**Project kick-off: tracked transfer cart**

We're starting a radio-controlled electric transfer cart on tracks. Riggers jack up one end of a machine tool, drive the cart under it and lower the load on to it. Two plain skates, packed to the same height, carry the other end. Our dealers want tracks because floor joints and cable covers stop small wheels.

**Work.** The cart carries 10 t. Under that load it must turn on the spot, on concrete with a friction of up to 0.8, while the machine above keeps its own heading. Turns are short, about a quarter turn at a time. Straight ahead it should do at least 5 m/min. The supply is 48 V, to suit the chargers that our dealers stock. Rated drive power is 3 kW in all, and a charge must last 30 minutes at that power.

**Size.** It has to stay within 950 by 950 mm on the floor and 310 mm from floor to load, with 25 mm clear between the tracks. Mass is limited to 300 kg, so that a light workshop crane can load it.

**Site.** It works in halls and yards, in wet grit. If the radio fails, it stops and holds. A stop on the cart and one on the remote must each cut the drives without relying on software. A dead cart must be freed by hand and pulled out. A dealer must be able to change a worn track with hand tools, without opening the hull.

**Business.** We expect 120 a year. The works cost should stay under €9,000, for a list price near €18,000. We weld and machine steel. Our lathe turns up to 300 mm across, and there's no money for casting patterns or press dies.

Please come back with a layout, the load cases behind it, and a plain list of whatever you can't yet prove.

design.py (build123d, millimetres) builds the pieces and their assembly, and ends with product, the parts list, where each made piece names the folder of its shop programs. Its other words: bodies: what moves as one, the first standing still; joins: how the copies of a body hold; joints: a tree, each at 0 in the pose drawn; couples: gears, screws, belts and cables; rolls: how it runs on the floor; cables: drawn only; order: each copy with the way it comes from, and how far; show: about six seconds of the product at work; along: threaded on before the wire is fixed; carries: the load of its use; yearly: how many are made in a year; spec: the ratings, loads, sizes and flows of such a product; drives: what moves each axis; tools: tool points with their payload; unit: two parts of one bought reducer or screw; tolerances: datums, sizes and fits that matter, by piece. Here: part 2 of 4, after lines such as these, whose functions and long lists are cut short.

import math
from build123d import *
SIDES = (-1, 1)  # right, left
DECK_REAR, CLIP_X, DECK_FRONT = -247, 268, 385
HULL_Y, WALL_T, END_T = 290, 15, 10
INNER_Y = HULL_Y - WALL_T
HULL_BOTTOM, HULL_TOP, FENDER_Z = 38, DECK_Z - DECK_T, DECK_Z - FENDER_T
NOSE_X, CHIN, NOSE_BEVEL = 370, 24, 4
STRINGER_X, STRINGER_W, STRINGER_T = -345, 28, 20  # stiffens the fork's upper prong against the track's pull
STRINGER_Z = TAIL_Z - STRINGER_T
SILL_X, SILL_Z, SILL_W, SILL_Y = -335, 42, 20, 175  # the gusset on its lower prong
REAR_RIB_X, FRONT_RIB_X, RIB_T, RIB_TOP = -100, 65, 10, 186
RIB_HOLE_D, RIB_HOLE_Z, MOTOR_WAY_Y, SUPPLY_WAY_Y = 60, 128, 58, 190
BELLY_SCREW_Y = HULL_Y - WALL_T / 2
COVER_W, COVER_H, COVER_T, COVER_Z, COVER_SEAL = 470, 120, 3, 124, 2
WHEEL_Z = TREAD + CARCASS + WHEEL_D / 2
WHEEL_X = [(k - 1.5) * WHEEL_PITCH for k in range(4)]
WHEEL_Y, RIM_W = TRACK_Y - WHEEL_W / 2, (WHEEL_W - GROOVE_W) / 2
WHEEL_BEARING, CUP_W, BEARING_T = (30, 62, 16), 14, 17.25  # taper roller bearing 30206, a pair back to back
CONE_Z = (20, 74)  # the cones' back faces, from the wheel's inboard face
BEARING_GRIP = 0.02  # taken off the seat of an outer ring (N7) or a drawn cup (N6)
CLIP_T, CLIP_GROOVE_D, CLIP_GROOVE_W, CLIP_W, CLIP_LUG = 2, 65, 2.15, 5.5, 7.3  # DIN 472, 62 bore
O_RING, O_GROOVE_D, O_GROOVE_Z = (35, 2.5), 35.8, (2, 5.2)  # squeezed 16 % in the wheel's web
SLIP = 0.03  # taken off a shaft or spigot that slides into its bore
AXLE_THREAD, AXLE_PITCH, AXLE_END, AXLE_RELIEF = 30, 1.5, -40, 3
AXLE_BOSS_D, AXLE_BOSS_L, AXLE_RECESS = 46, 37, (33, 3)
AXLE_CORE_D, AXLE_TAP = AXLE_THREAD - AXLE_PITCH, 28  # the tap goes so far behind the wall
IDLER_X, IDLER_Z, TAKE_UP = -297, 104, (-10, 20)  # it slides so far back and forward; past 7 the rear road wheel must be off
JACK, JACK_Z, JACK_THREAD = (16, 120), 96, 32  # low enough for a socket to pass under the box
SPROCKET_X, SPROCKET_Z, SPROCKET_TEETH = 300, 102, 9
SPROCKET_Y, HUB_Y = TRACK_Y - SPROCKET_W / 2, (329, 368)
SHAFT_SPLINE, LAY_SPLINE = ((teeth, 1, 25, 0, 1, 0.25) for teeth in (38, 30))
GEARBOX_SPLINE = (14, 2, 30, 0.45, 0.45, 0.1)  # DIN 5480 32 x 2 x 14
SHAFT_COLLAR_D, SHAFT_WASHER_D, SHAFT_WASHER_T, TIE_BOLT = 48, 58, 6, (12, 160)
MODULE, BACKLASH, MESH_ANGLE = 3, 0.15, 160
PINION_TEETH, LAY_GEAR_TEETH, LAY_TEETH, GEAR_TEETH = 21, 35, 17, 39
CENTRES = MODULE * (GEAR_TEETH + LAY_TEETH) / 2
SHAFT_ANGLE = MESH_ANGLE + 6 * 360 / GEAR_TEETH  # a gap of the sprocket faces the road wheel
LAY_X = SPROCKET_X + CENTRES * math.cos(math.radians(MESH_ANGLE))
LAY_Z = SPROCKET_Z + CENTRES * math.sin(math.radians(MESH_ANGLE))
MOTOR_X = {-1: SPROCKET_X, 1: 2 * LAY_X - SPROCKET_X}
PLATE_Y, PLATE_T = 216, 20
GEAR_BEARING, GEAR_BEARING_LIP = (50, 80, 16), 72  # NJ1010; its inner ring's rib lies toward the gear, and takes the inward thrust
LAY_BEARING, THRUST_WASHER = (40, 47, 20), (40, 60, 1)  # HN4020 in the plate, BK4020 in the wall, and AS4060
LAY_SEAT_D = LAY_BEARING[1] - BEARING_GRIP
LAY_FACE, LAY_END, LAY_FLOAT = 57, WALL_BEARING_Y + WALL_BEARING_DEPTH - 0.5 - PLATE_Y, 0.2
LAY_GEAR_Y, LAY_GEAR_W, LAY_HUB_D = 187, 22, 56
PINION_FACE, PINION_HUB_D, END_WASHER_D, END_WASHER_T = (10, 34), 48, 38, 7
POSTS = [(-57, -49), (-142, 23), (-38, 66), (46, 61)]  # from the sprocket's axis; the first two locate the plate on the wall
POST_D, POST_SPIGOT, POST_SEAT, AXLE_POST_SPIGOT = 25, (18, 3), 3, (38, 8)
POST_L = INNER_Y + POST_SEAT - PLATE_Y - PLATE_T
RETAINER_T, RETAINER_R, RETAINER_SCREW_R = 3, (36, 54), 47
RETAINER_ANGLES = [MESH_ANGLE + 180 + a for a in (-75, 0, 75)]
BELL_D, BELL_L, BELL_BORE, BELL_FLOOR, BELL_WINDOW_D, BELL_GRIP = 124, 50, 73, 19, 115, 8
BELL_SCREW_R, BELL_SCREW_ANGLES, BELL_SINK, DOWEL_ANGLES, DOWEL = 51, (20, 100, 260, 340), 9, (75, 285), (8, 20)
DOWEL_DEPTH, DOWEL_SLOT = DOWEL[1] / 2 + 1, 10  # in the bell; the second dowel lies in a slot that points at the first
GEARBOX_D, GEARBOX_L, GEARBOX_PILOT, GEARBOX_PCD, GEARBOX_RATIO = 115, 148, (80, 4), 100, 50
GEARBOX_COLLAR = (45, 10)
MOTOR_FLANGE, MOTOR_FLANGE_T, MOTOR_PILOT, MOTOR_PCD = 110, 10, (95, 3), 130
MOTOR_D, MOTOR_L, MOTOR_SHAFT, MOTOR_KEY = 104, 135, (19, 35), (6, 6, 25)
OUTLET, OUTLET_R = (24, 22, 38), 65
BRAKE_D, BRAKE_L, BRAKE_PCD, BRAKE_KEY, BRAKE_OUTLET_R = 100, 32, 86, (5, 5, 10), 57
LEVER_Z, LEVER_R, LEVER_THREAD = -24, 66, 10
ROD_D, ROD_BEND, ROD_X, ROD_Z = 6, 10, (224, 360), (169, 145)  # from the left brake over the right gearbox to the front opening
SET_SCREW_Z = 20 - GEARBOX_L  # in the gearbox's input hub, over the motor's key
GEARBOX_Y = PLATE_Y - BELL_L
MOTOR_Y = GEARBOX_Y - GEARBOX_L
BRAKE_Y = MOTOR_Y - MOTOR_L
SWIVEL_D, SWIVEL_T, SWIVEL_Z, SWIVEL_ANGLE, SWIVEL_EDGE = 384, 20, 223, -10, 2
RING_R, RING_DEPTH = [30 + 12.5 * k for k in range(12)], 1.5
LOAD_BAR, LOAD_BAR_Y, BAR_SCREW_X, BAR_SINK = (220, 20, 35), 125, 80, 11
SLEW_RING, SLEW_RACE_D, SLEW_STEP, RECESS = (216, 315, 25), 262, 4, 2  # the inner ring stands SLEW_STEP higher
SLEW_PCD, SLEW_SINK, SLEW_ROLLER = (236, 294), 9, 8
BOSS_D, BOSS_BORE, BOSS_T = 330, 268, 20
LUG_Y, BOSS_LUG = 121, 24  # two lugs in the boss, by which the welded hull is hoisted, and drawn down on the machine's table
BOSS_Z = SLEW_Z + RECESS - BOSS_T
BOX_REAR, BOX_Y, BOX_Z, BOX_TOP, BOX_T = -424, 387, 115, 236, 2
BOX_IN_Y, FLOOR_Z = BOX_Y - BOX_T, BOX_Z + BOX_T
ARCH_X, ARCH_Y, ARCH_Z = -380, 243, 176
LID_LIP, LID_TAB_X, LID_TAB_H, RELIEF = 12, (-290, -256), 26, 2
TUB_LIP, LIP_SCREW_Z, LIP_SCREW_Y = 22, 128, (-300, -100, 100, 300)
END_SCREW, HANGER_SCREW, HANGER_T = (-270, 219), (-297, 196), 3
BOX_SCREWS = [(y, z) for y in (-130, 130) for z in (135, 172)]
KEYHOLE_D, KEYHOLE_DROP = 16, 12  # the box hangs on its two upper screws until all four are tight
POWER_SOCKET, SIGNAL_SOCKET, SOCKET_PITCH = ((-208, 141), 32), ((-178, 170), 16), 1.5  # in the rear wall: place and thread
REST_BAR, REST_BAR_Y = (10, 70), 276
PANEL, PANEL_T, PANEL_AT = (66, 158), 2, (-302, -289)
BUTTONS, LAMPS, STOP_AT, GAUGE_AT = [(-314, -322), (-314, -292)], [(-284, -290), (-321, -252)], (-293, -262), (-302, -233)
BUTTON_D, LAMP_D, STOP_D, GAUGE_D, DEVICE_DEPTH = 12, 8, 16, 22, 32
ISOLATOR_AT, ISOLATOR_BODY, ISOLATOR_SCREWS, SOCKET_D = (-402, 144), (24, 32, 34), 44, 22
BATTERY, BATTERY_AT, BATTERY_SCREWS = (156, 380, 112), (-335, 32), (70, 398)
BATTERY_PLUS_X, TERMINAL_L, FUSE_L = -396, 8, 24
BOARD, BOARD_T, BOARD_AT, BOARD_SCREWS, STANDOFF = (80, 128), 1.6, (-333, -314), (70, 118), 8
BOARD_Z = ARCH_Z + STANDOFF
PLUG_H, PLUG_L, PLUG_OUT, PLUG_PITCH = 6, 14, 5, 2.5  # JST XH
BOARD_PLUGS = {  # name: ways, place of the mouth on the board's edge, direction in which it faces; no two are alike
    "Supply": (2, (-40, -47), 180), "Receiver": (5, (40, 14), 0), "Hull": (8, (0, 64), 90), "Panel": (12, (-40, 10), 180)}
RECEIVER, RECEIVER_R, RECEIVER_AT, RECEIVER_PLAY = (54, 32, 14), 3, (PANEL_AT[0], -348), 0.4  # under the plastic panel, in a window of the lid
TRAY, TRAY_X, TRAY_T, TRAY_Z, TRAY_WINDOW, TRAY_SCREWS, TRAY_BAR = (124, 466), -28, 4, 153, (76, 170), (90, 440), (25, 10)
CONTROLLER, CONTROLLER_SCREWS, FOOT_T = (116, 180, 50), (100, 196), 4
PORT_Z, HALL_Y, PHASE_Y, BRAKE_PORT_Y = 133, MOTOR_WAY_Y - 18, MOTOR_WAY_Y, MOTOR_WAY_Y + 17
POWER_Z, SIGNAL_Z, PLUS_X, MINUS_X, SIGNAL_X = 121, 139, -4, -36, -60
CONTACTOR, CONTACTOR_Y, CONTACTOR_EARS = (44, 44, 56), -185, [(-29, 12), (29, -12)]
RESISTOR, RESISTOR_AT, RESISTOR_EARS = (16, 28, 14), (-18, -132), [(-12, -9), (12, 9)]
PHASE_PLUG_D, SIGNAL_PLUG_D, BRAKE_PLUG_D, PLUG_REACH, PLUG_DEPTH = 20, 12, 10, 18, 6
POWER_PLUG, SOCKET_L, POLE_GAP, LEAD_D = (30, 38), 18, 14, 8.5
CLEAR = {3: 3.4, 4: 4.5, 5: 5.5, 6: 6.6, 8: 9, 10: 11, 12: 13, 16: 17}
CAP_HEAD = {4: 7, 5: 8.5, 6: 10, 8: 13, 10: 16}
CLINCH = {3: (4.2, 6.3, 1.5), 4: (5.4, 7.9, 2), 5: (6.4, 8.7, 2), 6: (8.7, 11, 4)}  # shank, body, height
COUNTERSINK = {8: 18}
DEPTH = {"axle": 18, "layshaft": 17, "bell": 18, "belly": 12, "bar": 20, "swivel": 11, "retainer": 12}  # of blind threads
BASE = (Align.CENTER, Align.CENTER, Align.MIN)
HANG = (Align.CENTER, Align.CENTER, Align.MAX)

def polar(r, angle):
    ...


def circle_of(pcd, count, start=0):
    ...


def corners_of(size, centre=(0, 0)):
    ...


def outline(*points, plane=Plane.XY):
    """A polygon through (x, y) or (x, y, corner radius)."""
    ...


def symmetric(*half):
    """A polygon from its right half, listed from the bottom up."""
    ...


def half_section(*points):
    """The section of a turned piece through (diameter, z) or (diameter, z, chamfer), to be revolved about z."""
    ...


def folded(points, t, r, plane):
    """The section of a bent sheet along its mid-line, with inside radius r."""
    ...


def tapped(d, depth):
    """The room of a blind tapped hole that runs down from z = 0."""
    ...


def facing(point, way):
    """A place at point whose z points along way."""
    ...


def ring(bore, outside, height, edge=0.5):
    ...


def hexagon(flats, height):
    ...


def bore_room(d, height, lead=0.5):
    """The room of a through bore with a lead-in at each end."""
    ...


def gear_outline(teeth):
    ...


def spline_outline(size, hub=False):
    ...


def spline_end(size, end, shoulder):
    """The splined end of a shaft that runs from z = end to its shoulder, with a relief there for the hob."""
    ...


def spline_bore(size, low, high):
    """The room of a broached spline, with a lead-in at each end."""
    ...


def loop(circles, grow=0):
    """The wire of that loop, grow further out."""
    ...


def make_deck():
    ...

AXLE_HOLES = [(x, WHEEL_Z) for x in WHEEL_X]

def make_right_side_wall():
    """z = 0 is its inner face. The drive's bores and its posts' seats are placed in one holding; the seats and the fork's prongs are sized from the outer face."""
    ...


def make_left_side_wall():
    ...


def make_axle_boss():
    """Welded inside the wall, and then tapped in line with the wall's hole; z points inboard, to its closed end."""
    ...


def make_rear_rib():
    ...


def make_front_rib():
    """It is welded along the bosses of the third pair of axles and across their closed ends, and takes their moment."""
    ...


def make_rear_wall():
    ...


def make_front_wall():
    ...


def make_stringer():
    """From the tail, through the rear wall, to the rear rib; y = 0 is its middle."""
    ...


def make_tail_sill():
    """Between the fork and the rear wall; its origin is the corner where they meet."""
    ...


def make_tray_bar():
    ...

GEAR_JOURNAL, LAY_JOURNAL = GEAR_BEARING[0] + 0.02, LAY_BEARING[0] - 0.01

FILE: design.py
LAY_START, LAY_SHOULDER, LAY_TEETH_Z = LAY_GEAR_Y + 0.5 - PLATE_Y, -THRUST_WASHER[2] - LAY_FLOAT / 2, PLATE_T + THRUST_WASHER[2] + LAY_FLOAT / 2


def make_layshaft():
    """z = 0 is the drive plate's inboard face. Its teeth lie between two needle bearings, one in the plate and one in the side wall."""
    teeth = Pos(0, 0, LAY_TEETH_Z) * gear_outline(LAY_TEETH)
    with BuildPart() as shaft:
        revolve(half_section((0, LAY_SHOULDER), (LAY_JOURNAL, LAY_SHOULDER, 0.3), (LAY_JOURNAL, LAY_END, 1), (0, LAY_END)), Axis.Z)
        extrude(teeth, LAY_FACE - LAY_TEETH_Z, dir=(0, 0, 1))
        add(spline_end(LAY_SPLINE, LAY_START, LAY_SHOULDER))
        with Locations(facing((0, 0, LAY_START), (0, 0, -1))):
            add(tapped(8, DEPTH["layshaft"]), mode=Mode.SUBTRACT)
    return shaft.part


LAY_HUB_L = PLATE_Y + LAY_SHOULDER - LAY_GEAR_Y


def make_lay_gear():
    teeth = gear_outline(LAY_GEAR_TEETH)
    with BuildPart() as gear:
        extrude(teeth, LAY_GEAR_W, dir=(0, 0, 1))
        revolve(half_section((0, LAY_GEAR_W), (LAY_HUB_D, LAY_GEAR_W), (LAY_HUB_D, LAY_HUB_L, 0.5), (0, LAY_HUB_L)), Axis.Z)
        add(spline_bore(LAY_SPLINE, 0, LAY_HUB_L), mode=Mode.SUBTRACT)
    return gear.part


PINION_BORE_L = PINION_FACE[1] - END_WASHER_T


def make_pinion():
    """Splined on the gearbox's shaft; z = 0 is the shaft's collar."""
    teeth = Pos(0, 0, PINION_FACE[0]) * gear_outline(PINION_TEETH)
    with BuildPart() as pinion:
        revolve(half_section((0, 0), (PINION_HUB_D, 0, 1), (PINION_HUB_D, PINION_FACE[0]), (0, PINION_FACE[0])), Axis.Z)
        extrude(teeth, PINION_FACE[1] - PINION_FACE[0], dir=(0, 0, 1))
        with Locations((0, 0, PINION_BORE_L)):
            Cylinder(END_WASHER_D / 2 + 0.5, END_WASHER_T, align=BASE, mode=Mode.SUBTRACT)
        add(spline_bore(GEARBOX_SPLINE, 0, PINION_BORE_L), mode=Mode.SUBTRACT)
    return pinion.part


def make_pinion_washer():
    with BuildPart() as washer:
        revolve(half_section((0, 0), (END_WASHER_D, 0, 0.5), (END_WASHER_D, END_WASHER_T, 0.5), (0, END_WASHER_T)), Axis.Z)
        with Locations((0, 0, END_WASHER_T)):
            CounterSinkHole(CLEAR[8] / 2, COUNTERSINK[8] / 2, counter_sink_angle=90)
    return washer.part


LAY_AT = polar(CENTRES, MESH_ANGLE)
GEARBOX_HOLES = circle_of(GEARBOX_PCD, 4, 45)
BELL_HOLES, DOWEL_HOLES = ([polar(BELL_SCREW_R, a) for a in angles] for angles in (BELL_SCREW_ANGLES, DOWEL_ANGLES))
RETAINER_HOLES = [polar(RETAINER_SCREW_R, a) for a in RETAINER_ANGLES]


def dowel_slot():
    with BuildSketch(mode=Mode.PRIVATE) as slot, Locations(DOWEL_HOLES[1]):
        SlotOverall(DOWEL_SLOT, DOWEL[0], rotation=90)
    return slot.face()


def make_gearbox_bell():
    """It stands the gearbox off the drive plate, and is open toward the lay gear. One dowel places it, and the other clocks it. z = 0 is the gearbox's flange."""
    pilot, depth = GEARBOX_PILOT[0], GEARBOX_PILOT[1] + 1
    with BuildPart() as bell:
        revolve(half_section((pilot, 0, 0.5), (BELL_D, 0, 1), (BELL_D, BELL_L, 1), (BELL_BORE, BELL_L, 0.5), (BELL_BORE, depth), (pilot, depth)), Axis.Z)
        with Locations((*LAY_AT, BELL_FLOOR)):
            Cylinder(BELL_WINDOW_D / 2, BELL_L, align=BASE, mode=Mode.SUBTRACT)
        with Locations(*[(x, y, BELL_L) for x, y in GEARBOX_HOLES]):
            CounterBoreHole(CLEAR[10] / 2, (CAP_HEAD[10] + 1) / 2, BELL_L - BELL_GRIP)
        with Locations(*[(x, y, BELL_L) for x, y in BELL_HOLES]):
            add(tapped(8, DEPTH["bell"]), mode=Mode.SUBTRACT)
        with Locations((*DOWEL_HOLES[0], BELL_L)):
            Hole(DOWEL[0] / 2, DOWEL_DEPTH)
        extrude(Pos(0, 0, BELL_L) * dowel_slot(), -DOWEL_DEPTH, mode=Mode.SUBTRACT)
    return bell.part


def plate_places(s):
    """The holes of the drive plate on side s, seen from outboard, with the sprocket's axis as origin."""
    seen = lambda spots: [(x, -s * z) for x, z in spots]
    round_motor = lambda spots: [(MOTOR_X[s] - SPROCKET_X - s * x, -s * y) for x, y in spots]
    return {"lay": seen([LAY_AT]), "posts": seen(POSTS), "axle": seen([(WHEEL_X[-1] - SPROCKET_X, WHEEL_Z - SPROCKET_Z)]),
            "screws": round_motor(BELL_HOLES), "dowels": round_motor(DOWEL_HOLES), "retainer": seen(RETAINER_HOLES) if s > 0 else []}


def drive_plate(s):
    """Both faces are milled, and set the shafts' end float. All bores and seats are cut in one holding, and set the gears' centres. On the right the bell retains the gear's bearing."""
    at, seat, lobe = plate_places(s), GEAR_BEARING[1] - BEARING_GRIP, POST_D / 2 + 0.5
    upper = [(*post, lobe) for post in at["posts"][:1:-1]]
    rear = [(MOTOR_X[s] - SPROCKET_X, 0, BELL_D / 2)] if s > 0 else [(*at["lay"][0], LAY_BEARING[1] / 2 + 16), (*at["posts"][1], lobe), (*at["axle"][0], AXLE_BOSS_D / 2 + 1)]
    with BuildPart() as plate:
        extrude(Face(loop([(0, 0, BELL_D / 2), *upper, *rear][::-s])), PLATE_T, dir=(0, 0, 1))
        revolve(half_section((0, 0), (seat + 1, 0), (seat, 0.5), (seat, GEAR_BEARING[2]), (GEAR_BEARING_LIP, GEAR_BEARING[2]), (GEAR_BEARING_LIP, PLATE_T), (0, PLATE_T)), Axis.Z, mode=Mode.SUBTRACT)
        add(Pos(*at["lay"][0]) * bore_room(LAY_SEAT_D, PLATE_T), mode=Mode.SUBTRACT)
        with Locations(*[(x, y, PLATE_T) for x, y in at["posts"]]):
            CounterBoreHole(12 / 2, POST_SPIGOT[0] / 2, POST_SPIGOT[1] + 0.5)
        with Locations((*at["axle"][0], PLATE_T)):
            Hole(AXLE_POST_SPIGOT[0] / 2, AXLE_POST_SPIGOT[1] + 0.5)
        with Locations(*[(x, y, PLATE_T) for x, y in at["screws"]]):
            CounterBoreHole(CLEAR[8] / 2, (CAP_HEAD[8] + 1) / 2, BELL_SINK)
        with Locations(*at["dowels"]):
            Hole(DOWEL[0] / 2)
        for x, y in at["retainer"]:
            add(facing((x, y, 0), (0, 0, -1)) * tapped(5, DEPTH["retainer"]), mode=Mode.SUBTRACT)
    return plate.part


def make_right_drive_plate():
    return drive_plate(-1)


def make_left_drive_plate():
    return drive_plate(1)


def make_post():
    """One end is pressed into the drive plate, and the other enters its seat in the side wall."""
    spigot, d = POST_SPIGOT[0] + 0.04, POST_D - SLIP
    with BuildPart() as post:
        revolve(half_section((CLEAR[12], -POST_SPIGOT[1]), (spigot, -POST_SPIGOT[1], 0.5), (spigot, 0), (d, 0, 0.5), (d, POST_L, 0.7), (CLEAR[12], POST_L)), Axis.Z)
    return post.part


AXLE_POST_THREAD = [POST_L - POST_SEAT - depth for depth in (AXLE_TAP, AXLE_RECESS[1])]


def make_axle_post():
    """The front axle's nut. It rides on the drive plate, so that no weld comes near the drive's bores; its knurled spigot keeps it from turning there."""
    (spigot, length), recess, (low, high) = AXLE_POST_SPIGOT, AXLE_RECESS[0], AXLE_POST_THREAD
    with BuildPart() as post:
        revolve(half_section((AXLE_CORE_D, -length), (spigot + 0.05, -length, 0.5), (spigot + 0.05, 0), (AXLE_BOSS_D, 0, 0.5), (AXLE_BOSS_D, POST_L, 0.5), (recess, POST_L),
                             (recess, high), (AXLE_THREAD, high), (AXLE_THREAD, low), (AXLE_CORE_D, low)), Axis.Z)
    return post.part


ROD_PATH = [(x - MOTOR_X[1] - LEVER_R, z - SPROCKET_Z) for x, z in (
    (MOTOR_X[1] + LEVER_R - LEVER_THREAD, SPROCKET_Z), (ROD_X[0], SPROCKET_Z), (ROD_X[0], ROD_Z[0]), (ROD_X[1], ROD_Z[0]), (ROD_X[1], ROD_Z[1]))]


def make_release_rod():
    """Screwed into the left brake's lever, and locked by a nut; its origin is that lever's end, and y points up."""
    with BuildPart() as rod:
        with BuildLine():
            FilletPolyline(*ROD_PATH, radius=ROD_BEND)
        with BuildSketch(Plane.YZ.offset(-LEVER_THREAD)):
            Circle(ROD_D / 2)
        sweep()
    return rod.part


def make_bearing_retainer():
    """A horseshoe over the left gear bearing's outer ring, open toward the layshaft."""
    with BuildPart() as retainer:
        with BuildSketch():
            Circle(RETAINER_R[1])
            Circle(RETAINER_R[0], mode=Mode.SUBTRACT)
            Rectangle(RETAINER_R[1], 2 * RETAINER_R[1], align=(Align.MIN, Align.CENTER), rotation=MESH_ANGLE, mode=Mode.SUBTRACT)
        extrude(amount=RETAINER_T)
        with Locations(*RETAINER_HOLES):
            Hole(CLEAR[5] / 2)
    return retainer.part


# ---------------------------------------------------------------- swivel

BAR_HOLES = corners_of((2 * BAR_SCREW_X, 2 * LOAD_BAR_Y))
INNER_RING_HOLES, OUTER_RING_HOLES = circle_of(SLEW_PCD[0], 12, 15 - SWIVEL_ANGLE), circle_of(SLEW_PCD[1], 12, 15)
RING_RECESS, BOSS_SEAT_D = (SLEW_RING[0] - 0.1, SLEW_RACE_D + 2), SLEW_RING[1] + 0.1


def make_swivel_plate():
    with BuildPart() as plate:
        revolve(half_section((0, 0), (RING_RECESS[0], 0, 0.5), (RING_RECESS[0], RECESS), (RING_RECESS[1], RECESS), (RING_RECESS[1], 0), (SWIVEL_D, 0),
                             (SWIVEL_D, SWIVEL_T, SWIVEL_EDGE), (0, SWIVEL_T)), Axis.Z)
        revolve([half_section((2 * (r - RING_DEPTH), SWIVEL_T), (2 * r, SWIVEL_T - RING_DEPTH), (2 * (r + RING_DEPTH), SWIVEL_T)) for r in RING_R], Axis.Z, mode=Mode.SUBTRACT)
        with Locations(*[facing((x, y, 0), (0, 0, -1)) for x, y in BAR_HOLES]):
            CounterBoreHole(CLEAR[10] / 2, (CAP_HEAD[10] + 1) / 2, BAR_SINK)
        with Locations(*[facing((x, y, RECESS), (0, 0, -1)) for x, y in INNER_RING_HOLES]):
            add(tapped(8, DEPTH["swivel"]), mode=Mode.SUBTRACT)
    return plate.part


BAR_EDGE = 2


def make_load_bar():
    with BuildPart() as bar:
        Box(*LOAD_BAR, align=BASE)
        chamfer(bar.edges().group_by(Axis.Z)[-1], BAR_EDGE)
        with Locations(*[facing((s * BAR_SCREW_X, 0, 0), (0, 0, -1)) for s in SIDES]):
            add(tapped(10, DEPTH["bar"]), mode=Mode.SUBTRACT)
    return bar.part


BOSS_SEAT_BORE, LUG_HOLES = SLEW_RACE_D - 2, [(0, s * LUG_Y) for s in SIDES]


def boss_outline():
    with BuildSketch(mode=Mode.PRIVATE) as boss:
        Circle(BOSS_D / 2)
        Circle(BOSS_BORE / 2, mode=Mode.SUBTRACT)
        with Locations(*[(0, s * (LUG_Y + BOSS_LUG / 2)) for s in SIDES]):
            SlotCenterToCenter(BOSS_LUG, BOSS_LUG, rotation=90)
    return boss.face()


def make_swivel_boss():
    """z = 0 is the face that lies on the ribs; the slewing ring's seat is cut from above once the hull is welded."""
    seat = BOSS_T - RECESS
    with BuildPart() as boss:
        extrude(boss_outline(), BOSS_T)
        revolve(half_section((BOSS_SEAT_BORE, seat), (BOSS_SEAT_D, seat), (BOSS_SEAT_D, BOSS_T - 0.5), (BOSS_SEAT_D + 1, BOSS_T), (BOSS_SEAT_BORE, BOSS_T)), Axis.Z, mode=Mode.SUBTRACT)
        with Locations(*LUG_HOLES):
            Hole(CLEAR[6] / 2)
        with Locations(*OUTER_RING_HOLES):
            Hole(8 / 2)
    return boss.part


# ---------------------------------------------------------------- battery box; bent pieces stand in the cart's coordinates

MID = BOX_T / 2
LIP_X, TUB_TOP = BOX_REAR + BOX_T, BOX_TOP - 2 * BOX_T
BATTERY_HOLES = corners_of(BATTERY_SCREWS, BATTERY_AT)
BOARD_HOLES = corners_of(BOARD_SCREWS, BOARD_AT)


def tub_openings():
    """In the front wall, as (y, z): screw holes below, keyholes above, and a window for each plug."""
    with BuildSketch(mode=Mode.PRIVATE) as holes:
        with Locations(*BOX_SCREWS):
            Circle(CLEAR[8] / 2)
        with Locations(*[(y, z - KEYHOLE_DROP) for y, z in BOX_SCREWS[1::2]]):
            Circle(KEYHOLE_D / 2)
            Rectangle(CLEAR[8], KEYHOLE_DROP, align=(Align.CENTER, Align.MIN))
        for at, d in (POWER_SOCKET, SIGNAL_SOCKET):
            with Locations(at):
                Circle(d / 2 + 2)
    return holes.sketch


def make_box_tub():
    """Front wall, floor and rear lip, cut away at both ends for the tracks."""
    section = [(DECK_REAR - MID, TUB_TOP), (DECK_REAR - MID, BOX_Z + MID), (LIP_X + MID, BOX_Z + MID), (LIP_X + MID, BOX_Z + TUB_LIP)]
    with BuildPart() as tub:
        extrude(folded(section, BOX_T, BOX_T, Plane.XZ), BOX_IN_Y, both=True)
        for s in SIDES:
            arch = outline((ARCH_X, 0), (0, 0), (0, ARCH_Z), (ARCH_X, ARCH_Z), plane=Plane.XZ.offset(-s * (ARCH_Y + BOX_T)))
            extrude(arch, BOX_Y, dir=(0, s, 0), mode=Mode.SUBTRACT)
        extrude(Plane.YZ.offset(DECK_REAR) * tub_openings(), BOX_T, dir=(-1, 0, 0), mode=Mode.SUBTRACT)
        with Locations(*[facing((LIP_X + BOX_T, y, LIP_SCREW_Z), (1, 0, 0)) for y in LIP_SCREW_Y]):
            Hole(CLINCH[4][0] / 2, BOX_T)
        with Locations(*BATTERY_HOLES):
            Hole(CLINCH[6][0] / 2)
    return tub.part


def make_arch():
    """Roof and back of a track's arch; y = 0 is its middle."""
    section = [(DECK_REAR - BOX_T, ARCH_Z + MID), (ARCH_X - MID, ARCH_Z + MID), (ARCH_X - MID, FLOOR_Z)]
    with BuildPart() as arch:
        extrude(folded(section, BOX_T, BOX_T, Plane.XZ), (BOX_IN_Y - ARCH_Y) / 2, both=True)
    return arch.part


ARCH_MID_Y = (BOX_IN_Y + ARCH_Y) / 2
SHELF_HOLES = [(x, y + ARCH_MID_Y) for x, y in BOARD_HOLES]


def make_board_shelf():
    """The right arch, which carries the control board."""
    with BuildPart() as shelf:
        add(make_arch())
        with Locations(*SHELF_HOLES):
            Hole(CLINCH[3][0] / 2)
    return shelf.part


def make_arch_cheek():
    front = DECK_REAR - BOX_T
    with BuildPart() as cheek:
        extrude(outline((ARCH_X, FLOOR_Z), (front, FLOOR_Z, BOX_T + 0.5), (front, ARCH_Z), (ARCH_X, ARCH_Z, BOX_T + 0.5)), BOX_T)
    return cheek.part


def box_end():
    with BuildPart() as end:
        extrude(outline((BOX_REAR, BOX_Z, 2), (ARCH_X, BOX_Z, 2), (ARCH_X, ARCH_Z, 1.5), (DECK_REAR, ARCH_Z), (DECK_REAR, BOX_TOP, 1.5), (BOX_REAR, BOX_TOP, 2 * BOX_T)), BOX_T)
        for at, d in ((END_SCREW, CLEAR[4]), (HANGER_SCREW, CLINCH[5][0])):
            with Locations(at):
                Hole(d / 2)
    return end.part


ISOLATOR_HOLES = [(ISOLATOR_AT[0], ISOLATOR_AT[1] + s * ISOLATOR_SCREWS / 2) for s in SIDES]


def make_right_box_end():
    with BuildPart() as end:
        add(box_end())
        with Locations(ISOLATOR_AT):
            Box(ISOLATOR_BODY[0] + 0.6, ISOLATOR_BODY[1] + 0.6, 4 * BOX_T, mode=Mode.SUBTRACT)
        with Locations(*ISOLATOR_HOLES):
            Hole(CLINCH[3][0] / 2)
    return end.part


def make_left_box_end():
    with BuildPart() as end:
        add(box_end())
        with Locations(ISOLATOR_AT):  # charging socket
            Hole(SOCKET_D / 2 + 0.15)
    return end.part


PANEL_HOLES = [(at, d + 0.3) for spots, d in ((BUTTONS, BUTTON_D), (LAMPS, LAMP_D), ([STOP_AT], STOP_D), ([GAUGE_AT], GAUGE_D)) for at in spots]
RELIEF_Y = BOX_IN_Y - 2 * BOX_T - 1


def aerial_window():
    """It locates the receiver, whose aerial side lies against the panel."""
    with BuildSketch(mode=Mode.PRIVATE) as window, Locations(RECEIVER_AT):
        RectangleRounded(*[size + 2 * RECEIVER_PLAY for size in RECEIVER[:2]], RECEIVER_R + RECEIVER_PLAY)
    return window.face()


def make_box_lid():
    """Top, back and drip lip, with a tab inside each end."""
    top, tab_y = BOX_TOP - MID, BOX_IN_Y - MID
    section = [(DECK_REAR + MID, BOX_TOP - LID_LIP), (DECK_REAR + MID, top), (BOX_REAR + MID, top), (BOX_REAR + MID, BOX_Z)]
    with BuildPart() as lid:
        extrude(folded(section, BOX_T, BOX_T, Plane.XZ), BOX_IN_Y, both=True)
        for s in SIDES:
            x0, x1 = LID_TAB_X[0] - RELIEF, LID_TAB_X[1] + RELIEF
            notch = outline((x0, s * RELIEF_Y), (x1, s * RELIEF_Y), (x1, s * BOX_Y), (x0, s * BOX_Y), plane=Plane.XY.offset(BOX_TOP))
            extrude(notch, -BOX_T, mode=Mode.SUBTRACT)
            tab = folded([(s * RELIEF_Y, top), (s * tab_y, top), (s * tab_y, BOX_TOP - LID_TAB_H)], BOX_T, BOX_T, Plane.YZ.offset(LID_TAB_X[0]))
            extrude(tab, LID_TAB_X[1] - LID_TAB_X[0])
        with Locations(facing((END_SCREW[0], 0, END_SCREW[1]), (0, 1, 0))):
            Hole(CLINCH[4][0] / 2)
        with Locations(*[facing((BOX_REAR, y, LIP_SCREW_Z), (-1, 0, 0)) for y in LIP_SCREW_Y]):
            Hole(CLEAR[4] / 2, BOX_T)
        extrude(Pos(0, 0, BOX_TOP) * aerial_window(), -BOX_T, mode=Mode.SUBTRACT)
        for at, d in PANEL_HOLES:
            with Locations((*at, BOX_TOP)):
                Hole(d / 2, BOX_T)
    return lid.part


def make_hanger():
    """Carries the end of the box from the fender."""
    x, z = HANGER_SCREW
    with BuildPart() as hanger:
        extrude(outline((DECK_REAR, z - 14), (DECK_REAR, FENDER_Z), (x + 14, FENDER_Z, 3), (x + 10, z + 16, 3), (x - 4, z + 16, 3), (x - 20, z - 4, 3), (x - 4, z - 14, 3)), HANGER_T)
        with Locations(HANGER_SCREW):
            Hole(CLEAR[5] / 2)
    return hanger.part


def make_rest_bar():
    """Two of these lie on the fenders, and set the box's height."""
    with BuildPart() as bar:
        Cylinder(REST_BAR[0] / 2, REST_BAR[1])
        chamfer(bar.edges().filter_by(GeomType.CIRCLE), 1)
    return bar.part


def make_panel():
    """It lies on the lid, which bears a blow on the buttons, and covers the aerial's window."""
    with BuildPart() as panel:
        with BuildSketch():
            RectangleRounded(*PANEL, 3)
        extrude(amount=PANEL_T)
        for (x, y), d in PANEL_HOLES:
            with Locations((x - PANEL_AT[0], y - PANEL_AT[1])):
                Hole(d / 2)
    return panel.part


def make_control_board():
    with BuildPart() as board:
        Box(*BOARD, BOARD_T, align=BASE)
        with Locations(*corners_of(BOARD_SCREWS)):
            Hole(3.2 / 2)
    return board.part


TRAY_TAPS = corners_of(CONTROLLER_SCREWS, (TRAY_X, 0)) + [(at[0] + x, at[1] + y) for at, ears in (((PLUS_X, CONTACTOR_Y), CONTACTOR_EARS), (RESISTOR_AT, RESISTOR_EARS)) for x, y in ears]
TRAY_HOLES = corners_of(TRAY_SCREWS, (TRAY_X, 0))


def make_tray():
    with BuildPart() as tray:
        with BuildSketch(), Locations((TRAY_X, 0)):
            RectangleRounded(*TRAY, 6)
            RectangleRounded(*TRAY_WINDOW, 10, mode=Mode.SUBTRACT)
        extrude(amount=TRAY_T)
        for holes, d in ((TRAY_HOLES, CLEAR[6]), (TRAY_TAPS, 4)):
            with Locations(*holes):
                Hole(d / 2)
    return tray.part


# ---------------------------------------------------------------- bought: drive units and bearings

GEARBOX_ROOM = (88, -106, -40)  # bore, and the two ends of the planet stages


def make_gearbox_housing():
    """z = 0 is the output flange."""
    back, flange, (room, low, high), neck = -GEARBOX_L, MOTOR_FLANGE_T - GEARBOX_L, GEARBOX_ROOM, GEARBOX_ROOM[1] - 6
    with BuildPart() as housing:
        with BuildSketch(Plane.XY.offset(back)):
            RectangleRounded(MOTOR_FLANGE, MOTOR_FLANGE, 9)
        extrude(amount=MOTOR_FLANGE_T)
        revolve(half_section((0, flange), (MOTOR_D, flange), (MOTOR_D, neck), (GEARBOX_D, neck, 1), (GEARBOX_D, 0, 1), (GEARBOX_PILOT[0] - SLIP, 0), (GEARBOX_PILOT[0] - SLIP, GEARBOX_PILOT[1], 0.5), (0, GEARBOX_PILOT[1])), Axis.Z)
        revolve(half_section((0, back), (MOTOR_PILOT[0], back), (MOTOR_PILOT[0], back + 4), (36.2, back + 4), (36.2, low), (room, low), (room, high), (GEARBOX_COLLAR[0] + 0.2, high),
                             (GEARBOX_COLLAR[0] + 0.2, GEARBOX_PILOT[1]), (0, GEARBOX_PILOT[1])), Axis.Z, mode=Mode.SUBTRACT)
        with Locations(*GEARBOX_HOLES):
            Cylinder(10 / 2, 20, align=HANG, mode=Mode.SUBTRACT)
        with Locations(*[(x, y, back) for x, y in circle_of(MOTOR_PCD, 4, 45)]):
            Cylinder(8 / 2, MOTOR_FLANGE_T, align=BASE, mode=Mode.SUBTRACT)
        with Locations(facing((0, 0, SET_SCREW_Z), (1, 0, 0))):
            Cylinder(8 / 2, GEARBOX_D, align=BASE, mode=Mode.SUBTRACT)
    return housing.part


OUTPUT_END, SUN_D, SUN_Z = GEARBOX_COLLAR[1] + PINION_BORE_L - 0.5, 14, GEARBOX_ROOM[2] - 10


def make_gearbox_output():
    """Planet carrier and splined output shaft."""
    room, low, high = GEARBOX_ROOM
    spline = Pos(0, 0, GEARBOX_COLLAR[1]) * spline_outline(GEARBOX_SPLINE)
    with BuildPart() as output:
        revolve(half_section((0, SUN_Z), (SUN_D, SUN_Z), (SUN_D, low + 0.2), (room - 2, low + 0.2), (room - 2, high - 0.2), (GEARBOX_COLLAR[0], high - 0.2), GEARBOX_COLLAR, (0, GEARBOX_COLLAR[1])), Axis.Z)
        extrude(spline, OUTPUT_END - GEARBOX_COLLAR[1], dir=(0, 0, 1))
        with Locations((0, 0, OUTPUT_END)):
            Cylinder(8 / 2, 19, align=HANG, mode=Mode.SUBTRACT)
    return output.part


def make_gearbox_input():
    """Keyed hub and sun wheel."""
    floor, mouth, low = MOTOR_SHAFT[1] + 1 - GEARBOX_L, 5 - GEARBOX_L, GEARBOX_ROOM[1]
    with BuildPart() as hub:
        revolve(half_section((0, floor), (MOTOR_SHAFT[0], floor), (MOTOR_SHAFT[0], mouth, 0.5), (36, mouth), (36, low), (SUN_D - 0.2, low), (SUN_D - 0.2, SUN_Z - 0.2), (0, SUN_Z - 0.2)), Axis.Z)
        with Locations((MOTOR_SHAFT[0] / 2, 0, floor)):
            Box(MOTOR_KEY[1], MOTOR_KEY[0], MOTOR_SHAFT[1], align=HANG, mode=Mode.SUBTRACT)
        with Locations(facing((0, 0, SET_SCREW_Z), (1, 0, 0))):
            Cylinder(5 / 2, 18, align=BASE, mode=Mode.SUBTRACT)
    return hub.part

MOTOR_ROOM = (94, 8 - MOTOR_L, -10)  # bore, and the faces of the end shields
STACK_Z = (MOTOR_ROOM[1] + 12, MOTOR_ROOM[2] - 4)
BRAKE_HOLES, TAIL_HOLES = circle_of(BRAKE_PCD, 3, 30), circle_of(BRAKE_PCD, 6, 30)


def make_motor_case():
    """z = 0 is the flange; the leads leave from the box on +y."""
    with BuildPart() as case:
        with BuildSketch():
            RectangleRounded(MOTOR_FLANGE, MOTOR_FLANGE, 9)
        extrude(amount=-MOTOR_FLANGE_T)
        Cylinder(MOTOR_D / 2, MOTOR_L, align=HANG)
        Cylinder((MOTOR_PILOT[0] - SLIP) / 2, MOTOR_PILOT[1], align=BASE)
        with Locations((0, MOTOR_D / 2 - 2, -MOTOR_Y - (PHASE_Y + HALL_Y) / 2)):
            Box(*OUTLET, align=(Align.CENTER, Align.MIN, Align.CENTER))
        with Locations((0, 0, MOTOR_ROOM[1])):
            Cylinder(MOTOR_ROOM[0] / 2, MOTOR_ROOM[2] - MOTOR_ROOM[1], align=BASE, mode=Mode.SUBTRACT)
        Hole(20.2 / 2)
        with Locations(*circle_of(MOTOR_PCD, 4, 45)):
            Hole(CLEAR[8] / 2)
        with Locations(*[(x, y, -MOTOR_L) for x, y in TAIL_HOLES]):
            Cylinder(4 / 2, 8, align=BASE, mode=Mode.SUBTRACT)
    return case.part


def make_motor_stator():
    with BuildPart() as stator:
        with BuildSketch(Plane.XY.offset(STACK_Z[0])):
            Circle(MOTOR_ROOM[0] / 2)
            Circle(51 / 2, mode=Mode.SUBTRACT)
            with PolarLocations(32, 12):
                Rectangle(16, 3, mode=Mode.SUBTRACT)
        extrude(amount=STACK_Z[1] - STACK_Z[0])
    return stator.part


def make_hall_board():
    with BuildPart() as board:
        with Locations((0, 0, MOTOR_ROOM[1])):
            Cylinder(36, 1.6, align=BASE)
        Hole(22)
        with Locations((0, 0, MOTOR_ROOM[1] + 1.6)), PolarLocations(28, 3, angular_range=90):
            Box(2, 4, 6, align=BASE)
    return board.part


def make_motor_rotor():
    tail = -MOTOR_L - 14
    with BuildPart() as rotor:
        revolve(half_section((0, tail), (14, tail, 0.5), (14, -MOTOR_L), (20, -MOTOR_L), (20, MOTOR_ROOM[1] + 0.2), (26, MOTOR_ROOM[1] + 0.2), (26, STACK_Z[0] - 3), (50, STACK_Z[0] - 3), (50, STACK_Z[1]), (26, STACK_Z[1]),
                             (26, MOTOR_ROOM[2] - 0.2), (20, MOTOR_ROOM[2] - 0.2), (20, MOTOR_PILOT[1]), (MOTOR_SHAFT[0], MOTOR_PILOT[1]), (*MOTOR_SHAFT, 0.5), (0, MOTOR_SHAFT[1])), Axis.Z)
        with Locations((MOTOR_SHAFT[0] / 2 - 0.5, 0, MOTOR_SHAFT[1] - 2)):
            Box(MOTOR_KEY[1], MOTOR_KEY[0], MOTOR_KEY[2], align=HANG)
        with Locations((6.5, 0, tail + 1)):
            Box(BRAKE_KEY[1], BRAKE_KEY[0], BRAKE_KEY[2], align=BASE)
    return rotor.part


def make_brake():
    """Coil, springs and pressure plate; z = 0 is the face on the motor."""
    with BuildPart() as brake:
        revolve(half_section((24, 0), (BRAKE_D, 0), (BRAKE_D, -BRAKE_L, 1), (24, -BRAKE_L), (24, -10.2), (74, -10.2), (74, -3.8), (24, -3.8)), Axis.Z)
        with Locations((-BRAKE_OUTLET_R, 0, -8)):
            Box(16, 12, 12)
        with Locations(facing((0, 0, LEVER_Z), (0, 1, 0))):
            Cylinder(6 / 2, BRAKE_D + 10)
        Hole(24 / 2)
        with Locations(*BRAKE_HOLES):
            Hole(CLEAR[4] / 2)
    return brake.part


def make_brake_lever():
    """The hand release: a bail on the brake's two pins, which latches past centre. z = 0 is the brake's face."""
    inner, outer = BRAKE_D / 2 + 1, BRAKE_D / 2 + 4
    with BuildPart() as lever:
        with BuildSketch(Plane.XY.offset(LEVER_Z)):
            Circle(outer)
            Rectangle(LEVER_R, 12, align=(Align.MIN, Align.CENTER))
            Circle(inner, mode=Mode.SUBTRACT)
            with Locations((-7, 0)):
                Rectangle(outer, 2 * outer, align=(Align.MAX, Align.CENTER), mode=Mode.SUBTRACT)
        extrude(amount=6, both=True)
        with Locations(facing((0, 0, LEVER_Z), (0, 1, 0))):
            Hole(6 / 2)
        with Locations(facing((LEVER_R, 0, LEVER_Z), (1, 0, 0))):
            Hole(ROD_D / 2, LEVER_THREAD + 2)
    return lever.part


def make_brake_disc():
    with BuildPart() as disc:
        revolve(half_section((14, -1), (22, -1), (22, -4), (72, -4), (72, -10), (22, -10), (22, -14), (14, -14)), Axis.Z)
        with Locations((6.8, 0)):
            Box(BRAKE_KEY[1], BRAKE_KEY[0], BRAKE_L, align=HANG, mode=Mode.SUBTRACT)
    return disc.part


def race(size):
    return size[0] + 0.32 * (size[1] - size[0])


def make_inner_ring(size):
    return ring(size[0], race(size), size[2], 0.6)


def make_outer_ring(size):
    """With its rolling elements and seals."""
    return ring(race(size) + 0.3, size[1], size[2], 0.6)


def make_cone():
    """With its rollers, and the cage that stands 2 out of the cup; z = 0 is its back face."""
    bore, _, width = WHEEL_BEARING
    with BuildPart() as cone:
        revolve(half_section((bore, 0, 1), (42, 0), (42, 1.25), (56.5, 1.25), (56.5, 3.5), (50.3, width), (bore, width, 0.5)), Axis.Z)
    return cone.part


def make_cup():
    """z = 0 is its cone's back face."""
    front = BEARING_T - CUP_W
    with BuildPart() as cup:
        revolve(half_section((57, front), (WHEEL_BEARING[1], front, 0.5), (WHEEL_BEARING[1], BEARING_T, 1), (50, BEARING_T)), Axis.Z)
    return cup.part


def make_drawn_cup(size):
    """With its needles, as it is before it is pressed in."""
    return ring(size[0] + 0.03, size[1] + 0.04, size[2], 0.6)


def make_closed_cup(size, depth):
    """A drawn cup whose closed end shuts its seat; z = 0 is its open end."""
    with BuildPart() as cup:
        add(make_drawn_cup(size))
        with Locations((0, 0, depth)):
            Cylinder((size[0] + size[1]) / 4, size[2] - depth, align=BASE)
    return cup.part


def make_o_ring():
    with BuildPart() as seal:
        Torus(sum(O_RING) / 2, O_RING[1] / 2)
    return seal.part


def roller_track(z, play=0):
    """The section that the crossed rollers sweep, at the height z: a square on its corner."""
    half = SLEW_ROLLER / math.sqrt(2) + play
    return half_section((SLEW_RACE_D - 2 * half, z), (SLEW_RACE_D, z - half), (SLEW_RACE_D + 2 * half, z), (SLEW_RACE_D, z + half))


def make_slewing_inner():
    with BuildPart() as inner:
        add(ring(SLEW_RING[0], SLEW_RACE_D - 1, SLEW_RING[2], 0.6))
        revolve(roller_track((SLEW_RING[2] - SLEW_STEP) / 2, SLIP), Axis.Z, mode=Mode.SUBTRACT)
        with Locations(*[facing((x, y, 0), (0, 0, -1)) for x, y in INNER_RING_HOLES]):
            CounterBoreHole(CLEAR[8] / 2, (CAP_HEAD[8] + 1) / 2, SLEW_SINK)
    return inner.part


def make_slewing_outer():
    """With its crossed rollers and both seals."""
    with BuildPart() as outer:
        add(ring(SLEW_RACE_D, *SLEW_RING[1:], 0.6))
        revolve(roller_track((SLEW_RING[2] + SLEW_STEP) / 2), Axis.Z)
        with Locations(*[(x, y, SLEW_RING[2]) for x, y in OUTER_RING_HOLES]):
            CounterBoreHole(CLEAR[8] / 2, (CAP_HEAD[8] + 1) / 2, SLEW_SINK)
    return outer.part


def make_shaft_seal(size):
    """As it is sold: its case is 0.25 over its seat, and its lip 0.6 under its shaft."""
    bore, outside, height = size[0], size[1] + 0.25, size[2]
    with BuildPart() as seal:
        revolve(half_section((bore - 0.6, 2), (bore + 4, 1), (bore + 4, height - 2), (outside - 4, height - 2), (outside - 4, 0), (outside, 0, 0.5), (outside, height), (bore + 1, height)), Axis.Z)
    return seal.part


def make_circlip():
    """Widest across from its gap, with a lug at each end."""
    r, taper, lug = CLIP_GROOVE_D / 2, 1.2, 3
    with BuildPart() as clip:
        with BuildSketch():
            Circle(r)
            with Locations((taper, 0)):
                Circle(r - CLIP_W + taper, mode=Mode.SUBTRACT)
            with Locations(*[polar(r - CLIP_LUG + lug, s * 20) for s in SIDES]):
                Circle(lug)
                Circle(2.5 / 2, mode=Mode.SUBTRACT)
            Rectangle(CLIP_GROOVE_D, 16, align=(Align.MIN, Align.CENTER), mode=Mode.SUBTRACT)
        extrude(amount=CLIP_T)
    return clip.part


# ---------------------------------------------------------------- bought: electrics

def make_battery():
    """Main terminals and the board's minus are on -y, the charging lead on +y."""
    end = BATTERY[1] / 2
    with BuildPart() as pack:
        Box(*BATTERY, align=BASE)
        fillet(pack.edges().filter_by(Axis.Y), 4)
        Box(BATTERY_SCREWS[0] + 24, BATTERY_SCREWS[1] + 18, 3, align=BASE)
        with Locations(*corners_of(BATTERY_SCREWS)):
            Hole(CLEAR[6] / 2)
        for (x, z), s, d in BATTERY_TERMINALS:
            with Locations(facing((x - BATTERY_AT[0], s * end, z - FLOOR_Z), (0, s, 0))):
                Cylinder(d / 2, TERMINAL_L, align=BASE)
        with Locations(facing((BATTERY_PLUS_X - BATTERY_AT[0], -end - TERMINAL_L, LINE_Z - FLOOR_Z), (0, -1, 0))):
            Cylinder(8 / 2, 12, align=HANG, mode=Mode.SUBTRACT)
    return pack.part


LINE_Z, LOAD_Z, MINUS_Z, BOARD_MINUS = ISOLATOR_AT[1] + 9, ISOLATOR_AT[1] - 9, POWER_SOCKET[0][1], (-402, 174)
BATTERY_TERMINALS = [((BATTERY_PLUS_X, LINE_Z), -1, 20), ((BATTERY_AT[0], MINUS_Z), -1, 16), (BOARD_MINUS, -1, 8), ((BATTERY_PLUS_X, ISOLATOR_AT[1]), 1, 16)]


def make_fuse():
    """It screws into the battery's plus terminal, and takes the cable on its far end."""
    with BuildPart() as fuse:
        Box(20, 20, FUSE_L - 8, align=BASE)
        Cylinder(7, FUSE_L, align=BASE)
        Cylinder(8 / 2, 10, align=HANG)
    return fuse.part


def handle_stem():
    """The handle's stem, captive in the isolator's body."""
    return Solid.extrude(Pos(-8.5, 8) * (Plane.XZ * symmetric((2.5, -5), (2.5, -3), (1.5, -3), (1.5, 3))), (0, -16, 0))


def make_isolator():
    """z = 0 is the outer face of the box's end, and y points up."""
    with BuildPart() as isolator:
        Box(*ISOLATOR_BODY, align=HANG)
        with BuildSketch():
            RectangleRounded(38, 54, 3)
        extrude(amount=3)
        with Locations((3, 0, 3)):
            Box(16, 28, 10, align=HANG, mode=Mode.SUBTRACT)
        add(handle_stem(), mode=Mode.SUBTRACT)
        with Locations(*[(0, z - ISOLATOR_AT[1], -ISOLATOR_BODY[2]) for z in (LINE_Z, LOAD_Z)]):
            Cylinder(6, TERMINAL_L, align=HANG)
        with GridLocations(0, ISOLATOR_SCREWS, 1, 2):
            Hole(CLEAR[3] / 2)
    return isolator.part


def make_isolator_handle():
    with BuildPart() as handle:
        with Locations((-12, 0, 3)):
            Box(13, 46, 7, align=BASE)
        fillet(handle.edges().group_by(Axis.Z)[-1], 2)
        add(handle_stem())
    return handle.part


def make_panel_device(d, rim, cap, depth=DEVICE_DEPTH):
    """A button, lamp, gauge or socket for a hole of d: rim and cap are (diameter, height); z = 0 is the panel's face."""
    with BuildPart() as device:
        revolve(half_section((0, -depth), (d - 1, -depth), (d - 1, -14), (d, -14), (d, 0), (rim[0], 0), (*rim, 0.5), (cap[0], rim[1]), (*cap, 0.4), (0, cap[1])), Axis.Z)
    return device.part


def make_stop_button():
    """Its flat head stays under the swivel plate's face, so that a load can't sweep it."""
    return make_panel_device(STOP_D, (24, 1), (21, 4))


def make_panel_nut(d):
    with BuildPart() as nut:
        with BuildSketch():
            RegularPolygon(d / 2 + 1.5, 6, major_radius=False)
            Circle(d / 2, mode=Mode.SUBTRACT)
        extrude(amount=-3)
    return nut.part


def make_board_plug(ways):
    """A keyed side-entry socket with its plug; the leads leave along +x, and x = 0 is the board's edge."""
    width = PLUG_PITCH * (ways + 1)
    with BuildPart() as plug:
        with Locations((PLUG_OUT - PLUG_L, 0, 0)):
            Box(PLUG_L - PLUG_OUT, width, PLUG_H, align=(Align.MIN, Align.CENTER, Align.MIN))
        with Locations((0, 0, PLUG_H / 2)):
            Box(2 * PLUG_OUT, width - 1, PLUG_H - 1.5)
    return plug.part


def make_receiver():
    with BuildPart() as receiver:
        Box(*RECEIVER, align=BASE)
        fillet(receiver.edges().filter_by(Axis.Z), RECEIVER_R)
    return receiver.part


PORT_X, CONTROLLER_END = TRAY_X + CONTROLLER[0] / 2, -CONTROLLER[1] / 2
PHASE_PORTS, HALL_PORTS, BRAKE_PORTS = ([facing((PORT_X, s * y, PORT_Z), (1, 0, 0)) for s in SIDES] for y in (PHASE_Y, HALL_Y, BRAKE_PORT_Y))
SIGNAL_PORT = facing((SIGNAL_X, CONTROLLER_END, SIGNAL_Z), (0, -1, 0))


def make_controller():
    """It hangs under the tray: z = 0 is the tray's underside."""
    with BuildPart() as unit:
        with Locations((TRAY_X, 0)):
            Box(*CONTROLLER, align=HANG)
            Box(CONTROLLER[0], CONTROLLER_SCREWS[1] + 12, FOOT_T, align=HANG)
            with Locations(*corners_of(CONTROLLER_SCREWS)):
                Hole(CLEAR[4] / 2)
            with GridLocations(12, 0, 9, 1):
                Box(3, CONTROLLER[1], CONTROLLER[2] + 10, align=HANG)
        with Locations(*[facing((x, CONTROLLER_END, POWER_Z - TRAY_Z), (0, -1, 0)) for x in (PLUS_X, MINUS_X)]):
            Cylinder(7, 2 * TERMINAL_L, align=BASE)
        for ports, d in ((PHASE_PORTS, PHASE_PLUG_D), ([*HALL_PORTS, SIGNAL_PORT], SIGNAL_PLUG_D), (BRAKE_PORTS, BRAKE_PLUG_D)):
            with Locations(*[Pos(0, 0, -TRAY_Z) * port for port in ports]):
                Cylinder(d / 2 - 2, PLUG_DEPTH, align=HANG, mode=Mode.SUBTRACT)
    return unit.part


def make_cable_plug(d, reach=PLUG_REACH):
    with BuildPart() as plug:
        revolve(half_section((0, -PLUG_DEPTH), (d - 4, -PLUG_DEPTH, 0.5), (d - 4, 0), (d, 0), (d, reach - 8), (d - 4, reach), (0, reach)), Axis.Z)
    return plug.part


CONTACTOR_IN = -15  # its input terminal, and the socket for coil and auxiliary contact, beside its middle


def make_contactor():
    half = CONTACTOR[0] / 2
    with BuildPart() as unit:
        Box(*CONTACTOR, align=HANG)
        with Locations(*CONTACTOR_EARS):
            Box(14, 14, FOOT_T, align=HANG)
            Hole(CLEAR[4] / 2)
        for point, way, d in (((-half, CONTACTOR_IN, POWER_Z), (-1, 0, 0), 12), ((-half, CONTACTOR_IN, SIGNAL_Z), (-1, 0, 0), 8), ((0, half, POWER_Z), (0, 1, 0), 12)):
            with Locations(Pos(0, 0, -TRAY_Z) * facing(point, way)):
                Cylinder(d / 2, TERMINAL_L, align=BASE)
    return unit.part


def make_resistor():
    """In an aluminium case; a lead leaves each end."""
    with BuildPart() as unit:
        Box(*RESISTOR, align=HANG)
        with Locations(*RESISTOR_EARS):
            Box(10, 10, FOOT_T, align=HANG)
            Hole(CLEAR[4] / 2)
    return unit.part


def make_wall_socket(d, plug):
    """Screwed into the rear wall from inside the hull, flush with its outer face; z = 0 is the wall's inner face."""
    with BuildPart() as socket:
        revolve(half_section((0, -END_T), (d, -END_T, 0.6), (d, SOCKET_L, 1), (0, SOCKET_L)), Axis.Z)
        add(hexagon(d + 4, 5))
        with Locations((0, 0, -END_T)):
            Cylinder(plug / 2 - 2, PLUG_DEPTH, align=BASE, mode=Mode.SUBTRACT)
    return socket.part


def make_cable_bush():
    d, barb = RIB_HOLE_D, -RIB_T - 0.4
    with BuildPart() as bush:
        revolve(half_section((d - 4, barb - 3), (d - 1, barb - 3), (d + 1.4, barb), (d - 0.4, barb), (d - 0.4, 0), (d + 6, 0), (d + 6, 2), (d - 4, 2, 1)), Axis.Z)
    return bush.part


# ---------------------------------------------------------------- bought: fasteners

HEXAGON = {10: (16, 6.4), 12: (18, 7.5)}  # across flats, head height
BUTTON_HEAD = {3: (5.7, 1.65), 4: (7.6, 2.2), 5: (9.5, 2.75), 6: (10.5, 3.3), 8: (14, 4.4)}


def screw(d, length, head, key, depth):
    """head: its section from the shank's edge to the axis; key and depth: its hexagon socket."""
    with BuildPart() as part:
        revolve(half_section((0, -length), (d, -length, 0.1 * min(d, 6)), *head), Axis.Z)
        add(Pos(0, 0, head[-1][1] - depth) * hexagon(key, depth), mode=Mode.SUBTRACT)
    return part.part


def make_cap_screw(d, length):
    return screw(d, length, [(d, 0), (CAP_HEAD[d], 0), (CAP_HEAD[d], d, 0.1 * d), (0, d)], round(0.8 * d), 0.55 * d)


def make_button_screw(d, length):
    across, high = BUTTON_HEAD[d]
    return screw(d, length, [(d, 0), (across, 0), (across, 0.15 * high), (0.88 * across, 0.45 * high), (0.7 * across, 0.78 * high), (0.48 * across, high), (0, high)], 0.62 * d, 0.6 * high)


def make_countersunk_screw(d, length):
    return screw(d, length, [(d, -0.62 * d), (2.24 * d, 0), (0, 0)], 0.62 * d, 0.4 * d)


def make_set_screw(d, length):
    return screw(d, length, [(d, 0, 0.1 * d), (0, 0)], d / 2, 0.4 * d)


def make_hexagon_bolt(d, length):
    flats, high = HEXAGON[d]
    with BuildPart() as bolt:
        revolve(half_section((0, -length), (d, -length, 0.6), (d, 0), (1.2 * flats, 0), (1.2 * flats, high - 0.08 * flats), (flats, high), (0, high)), Axis.Z)
        add(Pos(0, 0, -length) * hexagon(flats, length + high), mode=Mode.INTERSECT)
    return bolt.part


def make_nut(d, flats, high):
    with BuildPart() as nut:
        revolve(half_section((d, 0), (1.2 * flats, 0, 0.1 * flats), (1.2 * flats, high, 0.1 * flats), (d, high)), Axis.Z)
        add(hexagon(flats, high), mode=Mode.INTERSECT)
    return nut.part


def make_plain_ring(bore, outside, height):
    with BuildPart() as part:
        Cylinder(outside / 2, height, align=BASE)
        Hole(bore / 2)
    return part.part


def make_dowel(d, length):
    with BuildPart() as pin:
        revolve(half_section((0, 0), (d, 0, 0.1 * d), (d, length, 0.1 * d), (0, length)), Axis.Z)
    return pin.part


def make_clinch_nut(d):
    shank, across, high = CLINCH[d]
    with BuildPart() as nut:
        revolve(half_section((d, -0.9), (shank, -0.9), (shank, 0), (across, 0), (across, high), (d, high)), Axis.Z)
    return nut.part


def make_rivet(d, grip):
    with BuildPart() as rivet:
        revolve(half_section((0, -grip - 1.8), (d, -grip - 1.3), (1.75 * d, -grip), (d, -grip), (d, 0), (1.75 * d, 0), (d, 1.3), (0, 1.8)), Axis.Z)
    return rivet.part


# ---------------------------------------------------------------- places

def outboard(x, y, z, s, turn=0):
    """On side s, y from the centre plane, with z pointing outboard; turn is as seen from the right."""
    return Plane(origin=(x, s * y, z), x_dir=(1, 0, 0), z_dir=(0, s, 0)).location * Rot(0, 0, -s * turn)


def inboard(x, y, z, s):
    return outboard(x, y, z, s) * Rot(180, 0, 0)


def lengthwise(s, y, t):
    """For a plate drawn in the side view that stands from y to y + t on side s."""
    return Plane.XZ.offset(y if s < 0 else -y - t).location


def crosswise(x, y=0, z=0):
    """For a plate drawn in the front view, with z pointing forward."""
    return Pos(x, y, z) * Plane.YZ.location


def downward(x, y, z):
    return Pos(x, y, z) * Rot(180, 0, 0)


def shaft(y, s):
    return outboard(SPROCKET_X, y, SPROCKET_Z, s, SHAFT_ANGLE)


def layshaft(y, s):
    return outboard(LAY_X, y, LAY_Z, s, MESH_ANGLE)


def motor(y, s, turn=0):
    return outboard(MOTOR_X[s], y, SPROCKET_Z, s, turn)


def upright(y, s):
    """On the motor's axis, with y pointing up on either side."""
    return motor(y, s, 90 + 90 * s)


def pinion(y, s):
    """Turned into mesh with the lay gear."""
    away = math.degrees(math.atan2(SPROCKET_Z - LAY_Z, MOTOR_X[s] - LAY_X))
    return motor(y, s, away + (away - MESH_ANGLE) * LAY_GEAR_TEETH / PINION_TEETH)


def hub(z):
    """On every road wheel and then on both idlers, z from the wheel's inboard face."""
    return [outboard(x, WHEEL_Y + z, h, s) for x, h, s in HUBS]


def bearing_pairs():
    """On the back faces of all inboard cones, and then of all outboard ones."""
    return hub(CONE_Z[0]) + [place * Rot(180, 0, 0) for place in hub(CONE_Z[1])]


def jack(x, s):
    """On the jack screw's axis, with z pointing to the rear and x across the cart."""
    return Plane(origin=(x, s * BELLY_SCREW_Y, JACK_Z), x_dir=(0, 1, 0), z_dir=(-1, 0, 0)).location


def plug_place(name):
    _, (x, y), angle = BOARD_PLUGS[name]
    return Pos(BOARD_AT[0] + x, BOARD_AT[1] + y, BOARD_Z + BOARD_T) * Rot(0, 0, angle)


WHEELS = [(x, WHEEL_Z, s) for s in SIDES for x in WHEEL_X]
IDLERS = [(IDLER_X, IDLER_Z, s) for s in SIDES]
HUBS = WHEELS + IDLERS
SWIVEL = Rot(0, 0, SWIVEL_ANGLE)
PANEL_Z, COVER_X = BOX_TOP + PANEL_T, NOSE_X + END_T + COVER_SEAL
BATTERY_END = BATTERY_AT[1] - BATTERY[1] / 2 - TERMINAL_L
PINION_Y, WASHER_Y = GEARBOX_Y + GEARBOX_COLLAR[1], HUB_Y[1] + SHAFT_WASHER_T
LEVER_END = (MOTOR_X[1] + LEVER_R, -BRAKE_Y - LEVER_Z, SPROCKET_Z)

if __name__ == "__main__":
    def copies(piece, places):
        return [place * piece for place in places]

    def both(piece, place):
        return [place(s) * piece for s in SIDES]

    def on_panel(spots, z=PANEL_Z):
        return [Pos(x, y, z) for x, y in spots]

    def end_washers():
        return [motor(PINION_Y + PINION_BORE_L, s) for s in SIDES] + [inboard(LAY_X, LAY_GEAR_Y, LAY_Z, s) for s in SIDES]

    def board_plug(name):
        return plug_place(name) * make_board_plug(BOARD_PLUGS[name][0])

    assembly = Compound(children=[
        Pos(0, 0, HULL_TOP) * make_deck(),  # Deck-1
        Pos(0, 0, BOSS_Z) * make_swivel_boss(),  # Swivel boss-1
        lengthwise(-1, INNER_Y, WALL_T) * make_right_side_wall(),  # Right side wall-1
        lengthwise(1, INNER_Y, WALL_T) * make_left_side_wall(),  # Left side wall-1
        *copies(make_axle_boss(), [inboard(x, INNER_Y, z, s) for s in SIDES for x, z in AXLE_HOLES[:-1]]),  # Axle boss
        crosswise(REAR_RIB_X - RIB_T / 2) * make_rear_rib(),  # Rear rib-1
        crosswise(FRONT_RIB_X - RIB_T / 2) * make_front_rib(),  # Front rib-1
        crosswise(DECK_REAR) * make_rear_wall(),  # Rear wall-1
        crosswise(NOSE_X) * make_front_wall(),  # Front wall-1
        *both(make_stringer(), lambda s: Pos(0, s * (INNER_Y - STRINGER_W / 2), STRINGER_Z)),  # Stringer
        *both(make_tail_sill(), lambda s: Pos(DECK_REAR, s * INNER_Y, SILL_Z + WALL_T / 2) * Rot(90 - 90 * s, 0, 0) * Pos(0, 0, -WALL_T / 2)),  # Tail sill
        *both(make_tray_bar(), lambda s: Pos(TRAY_X, s * TRAY_SCREWS[1] / 2, TRAY_Z + TRAY_T)),  # Tray bar
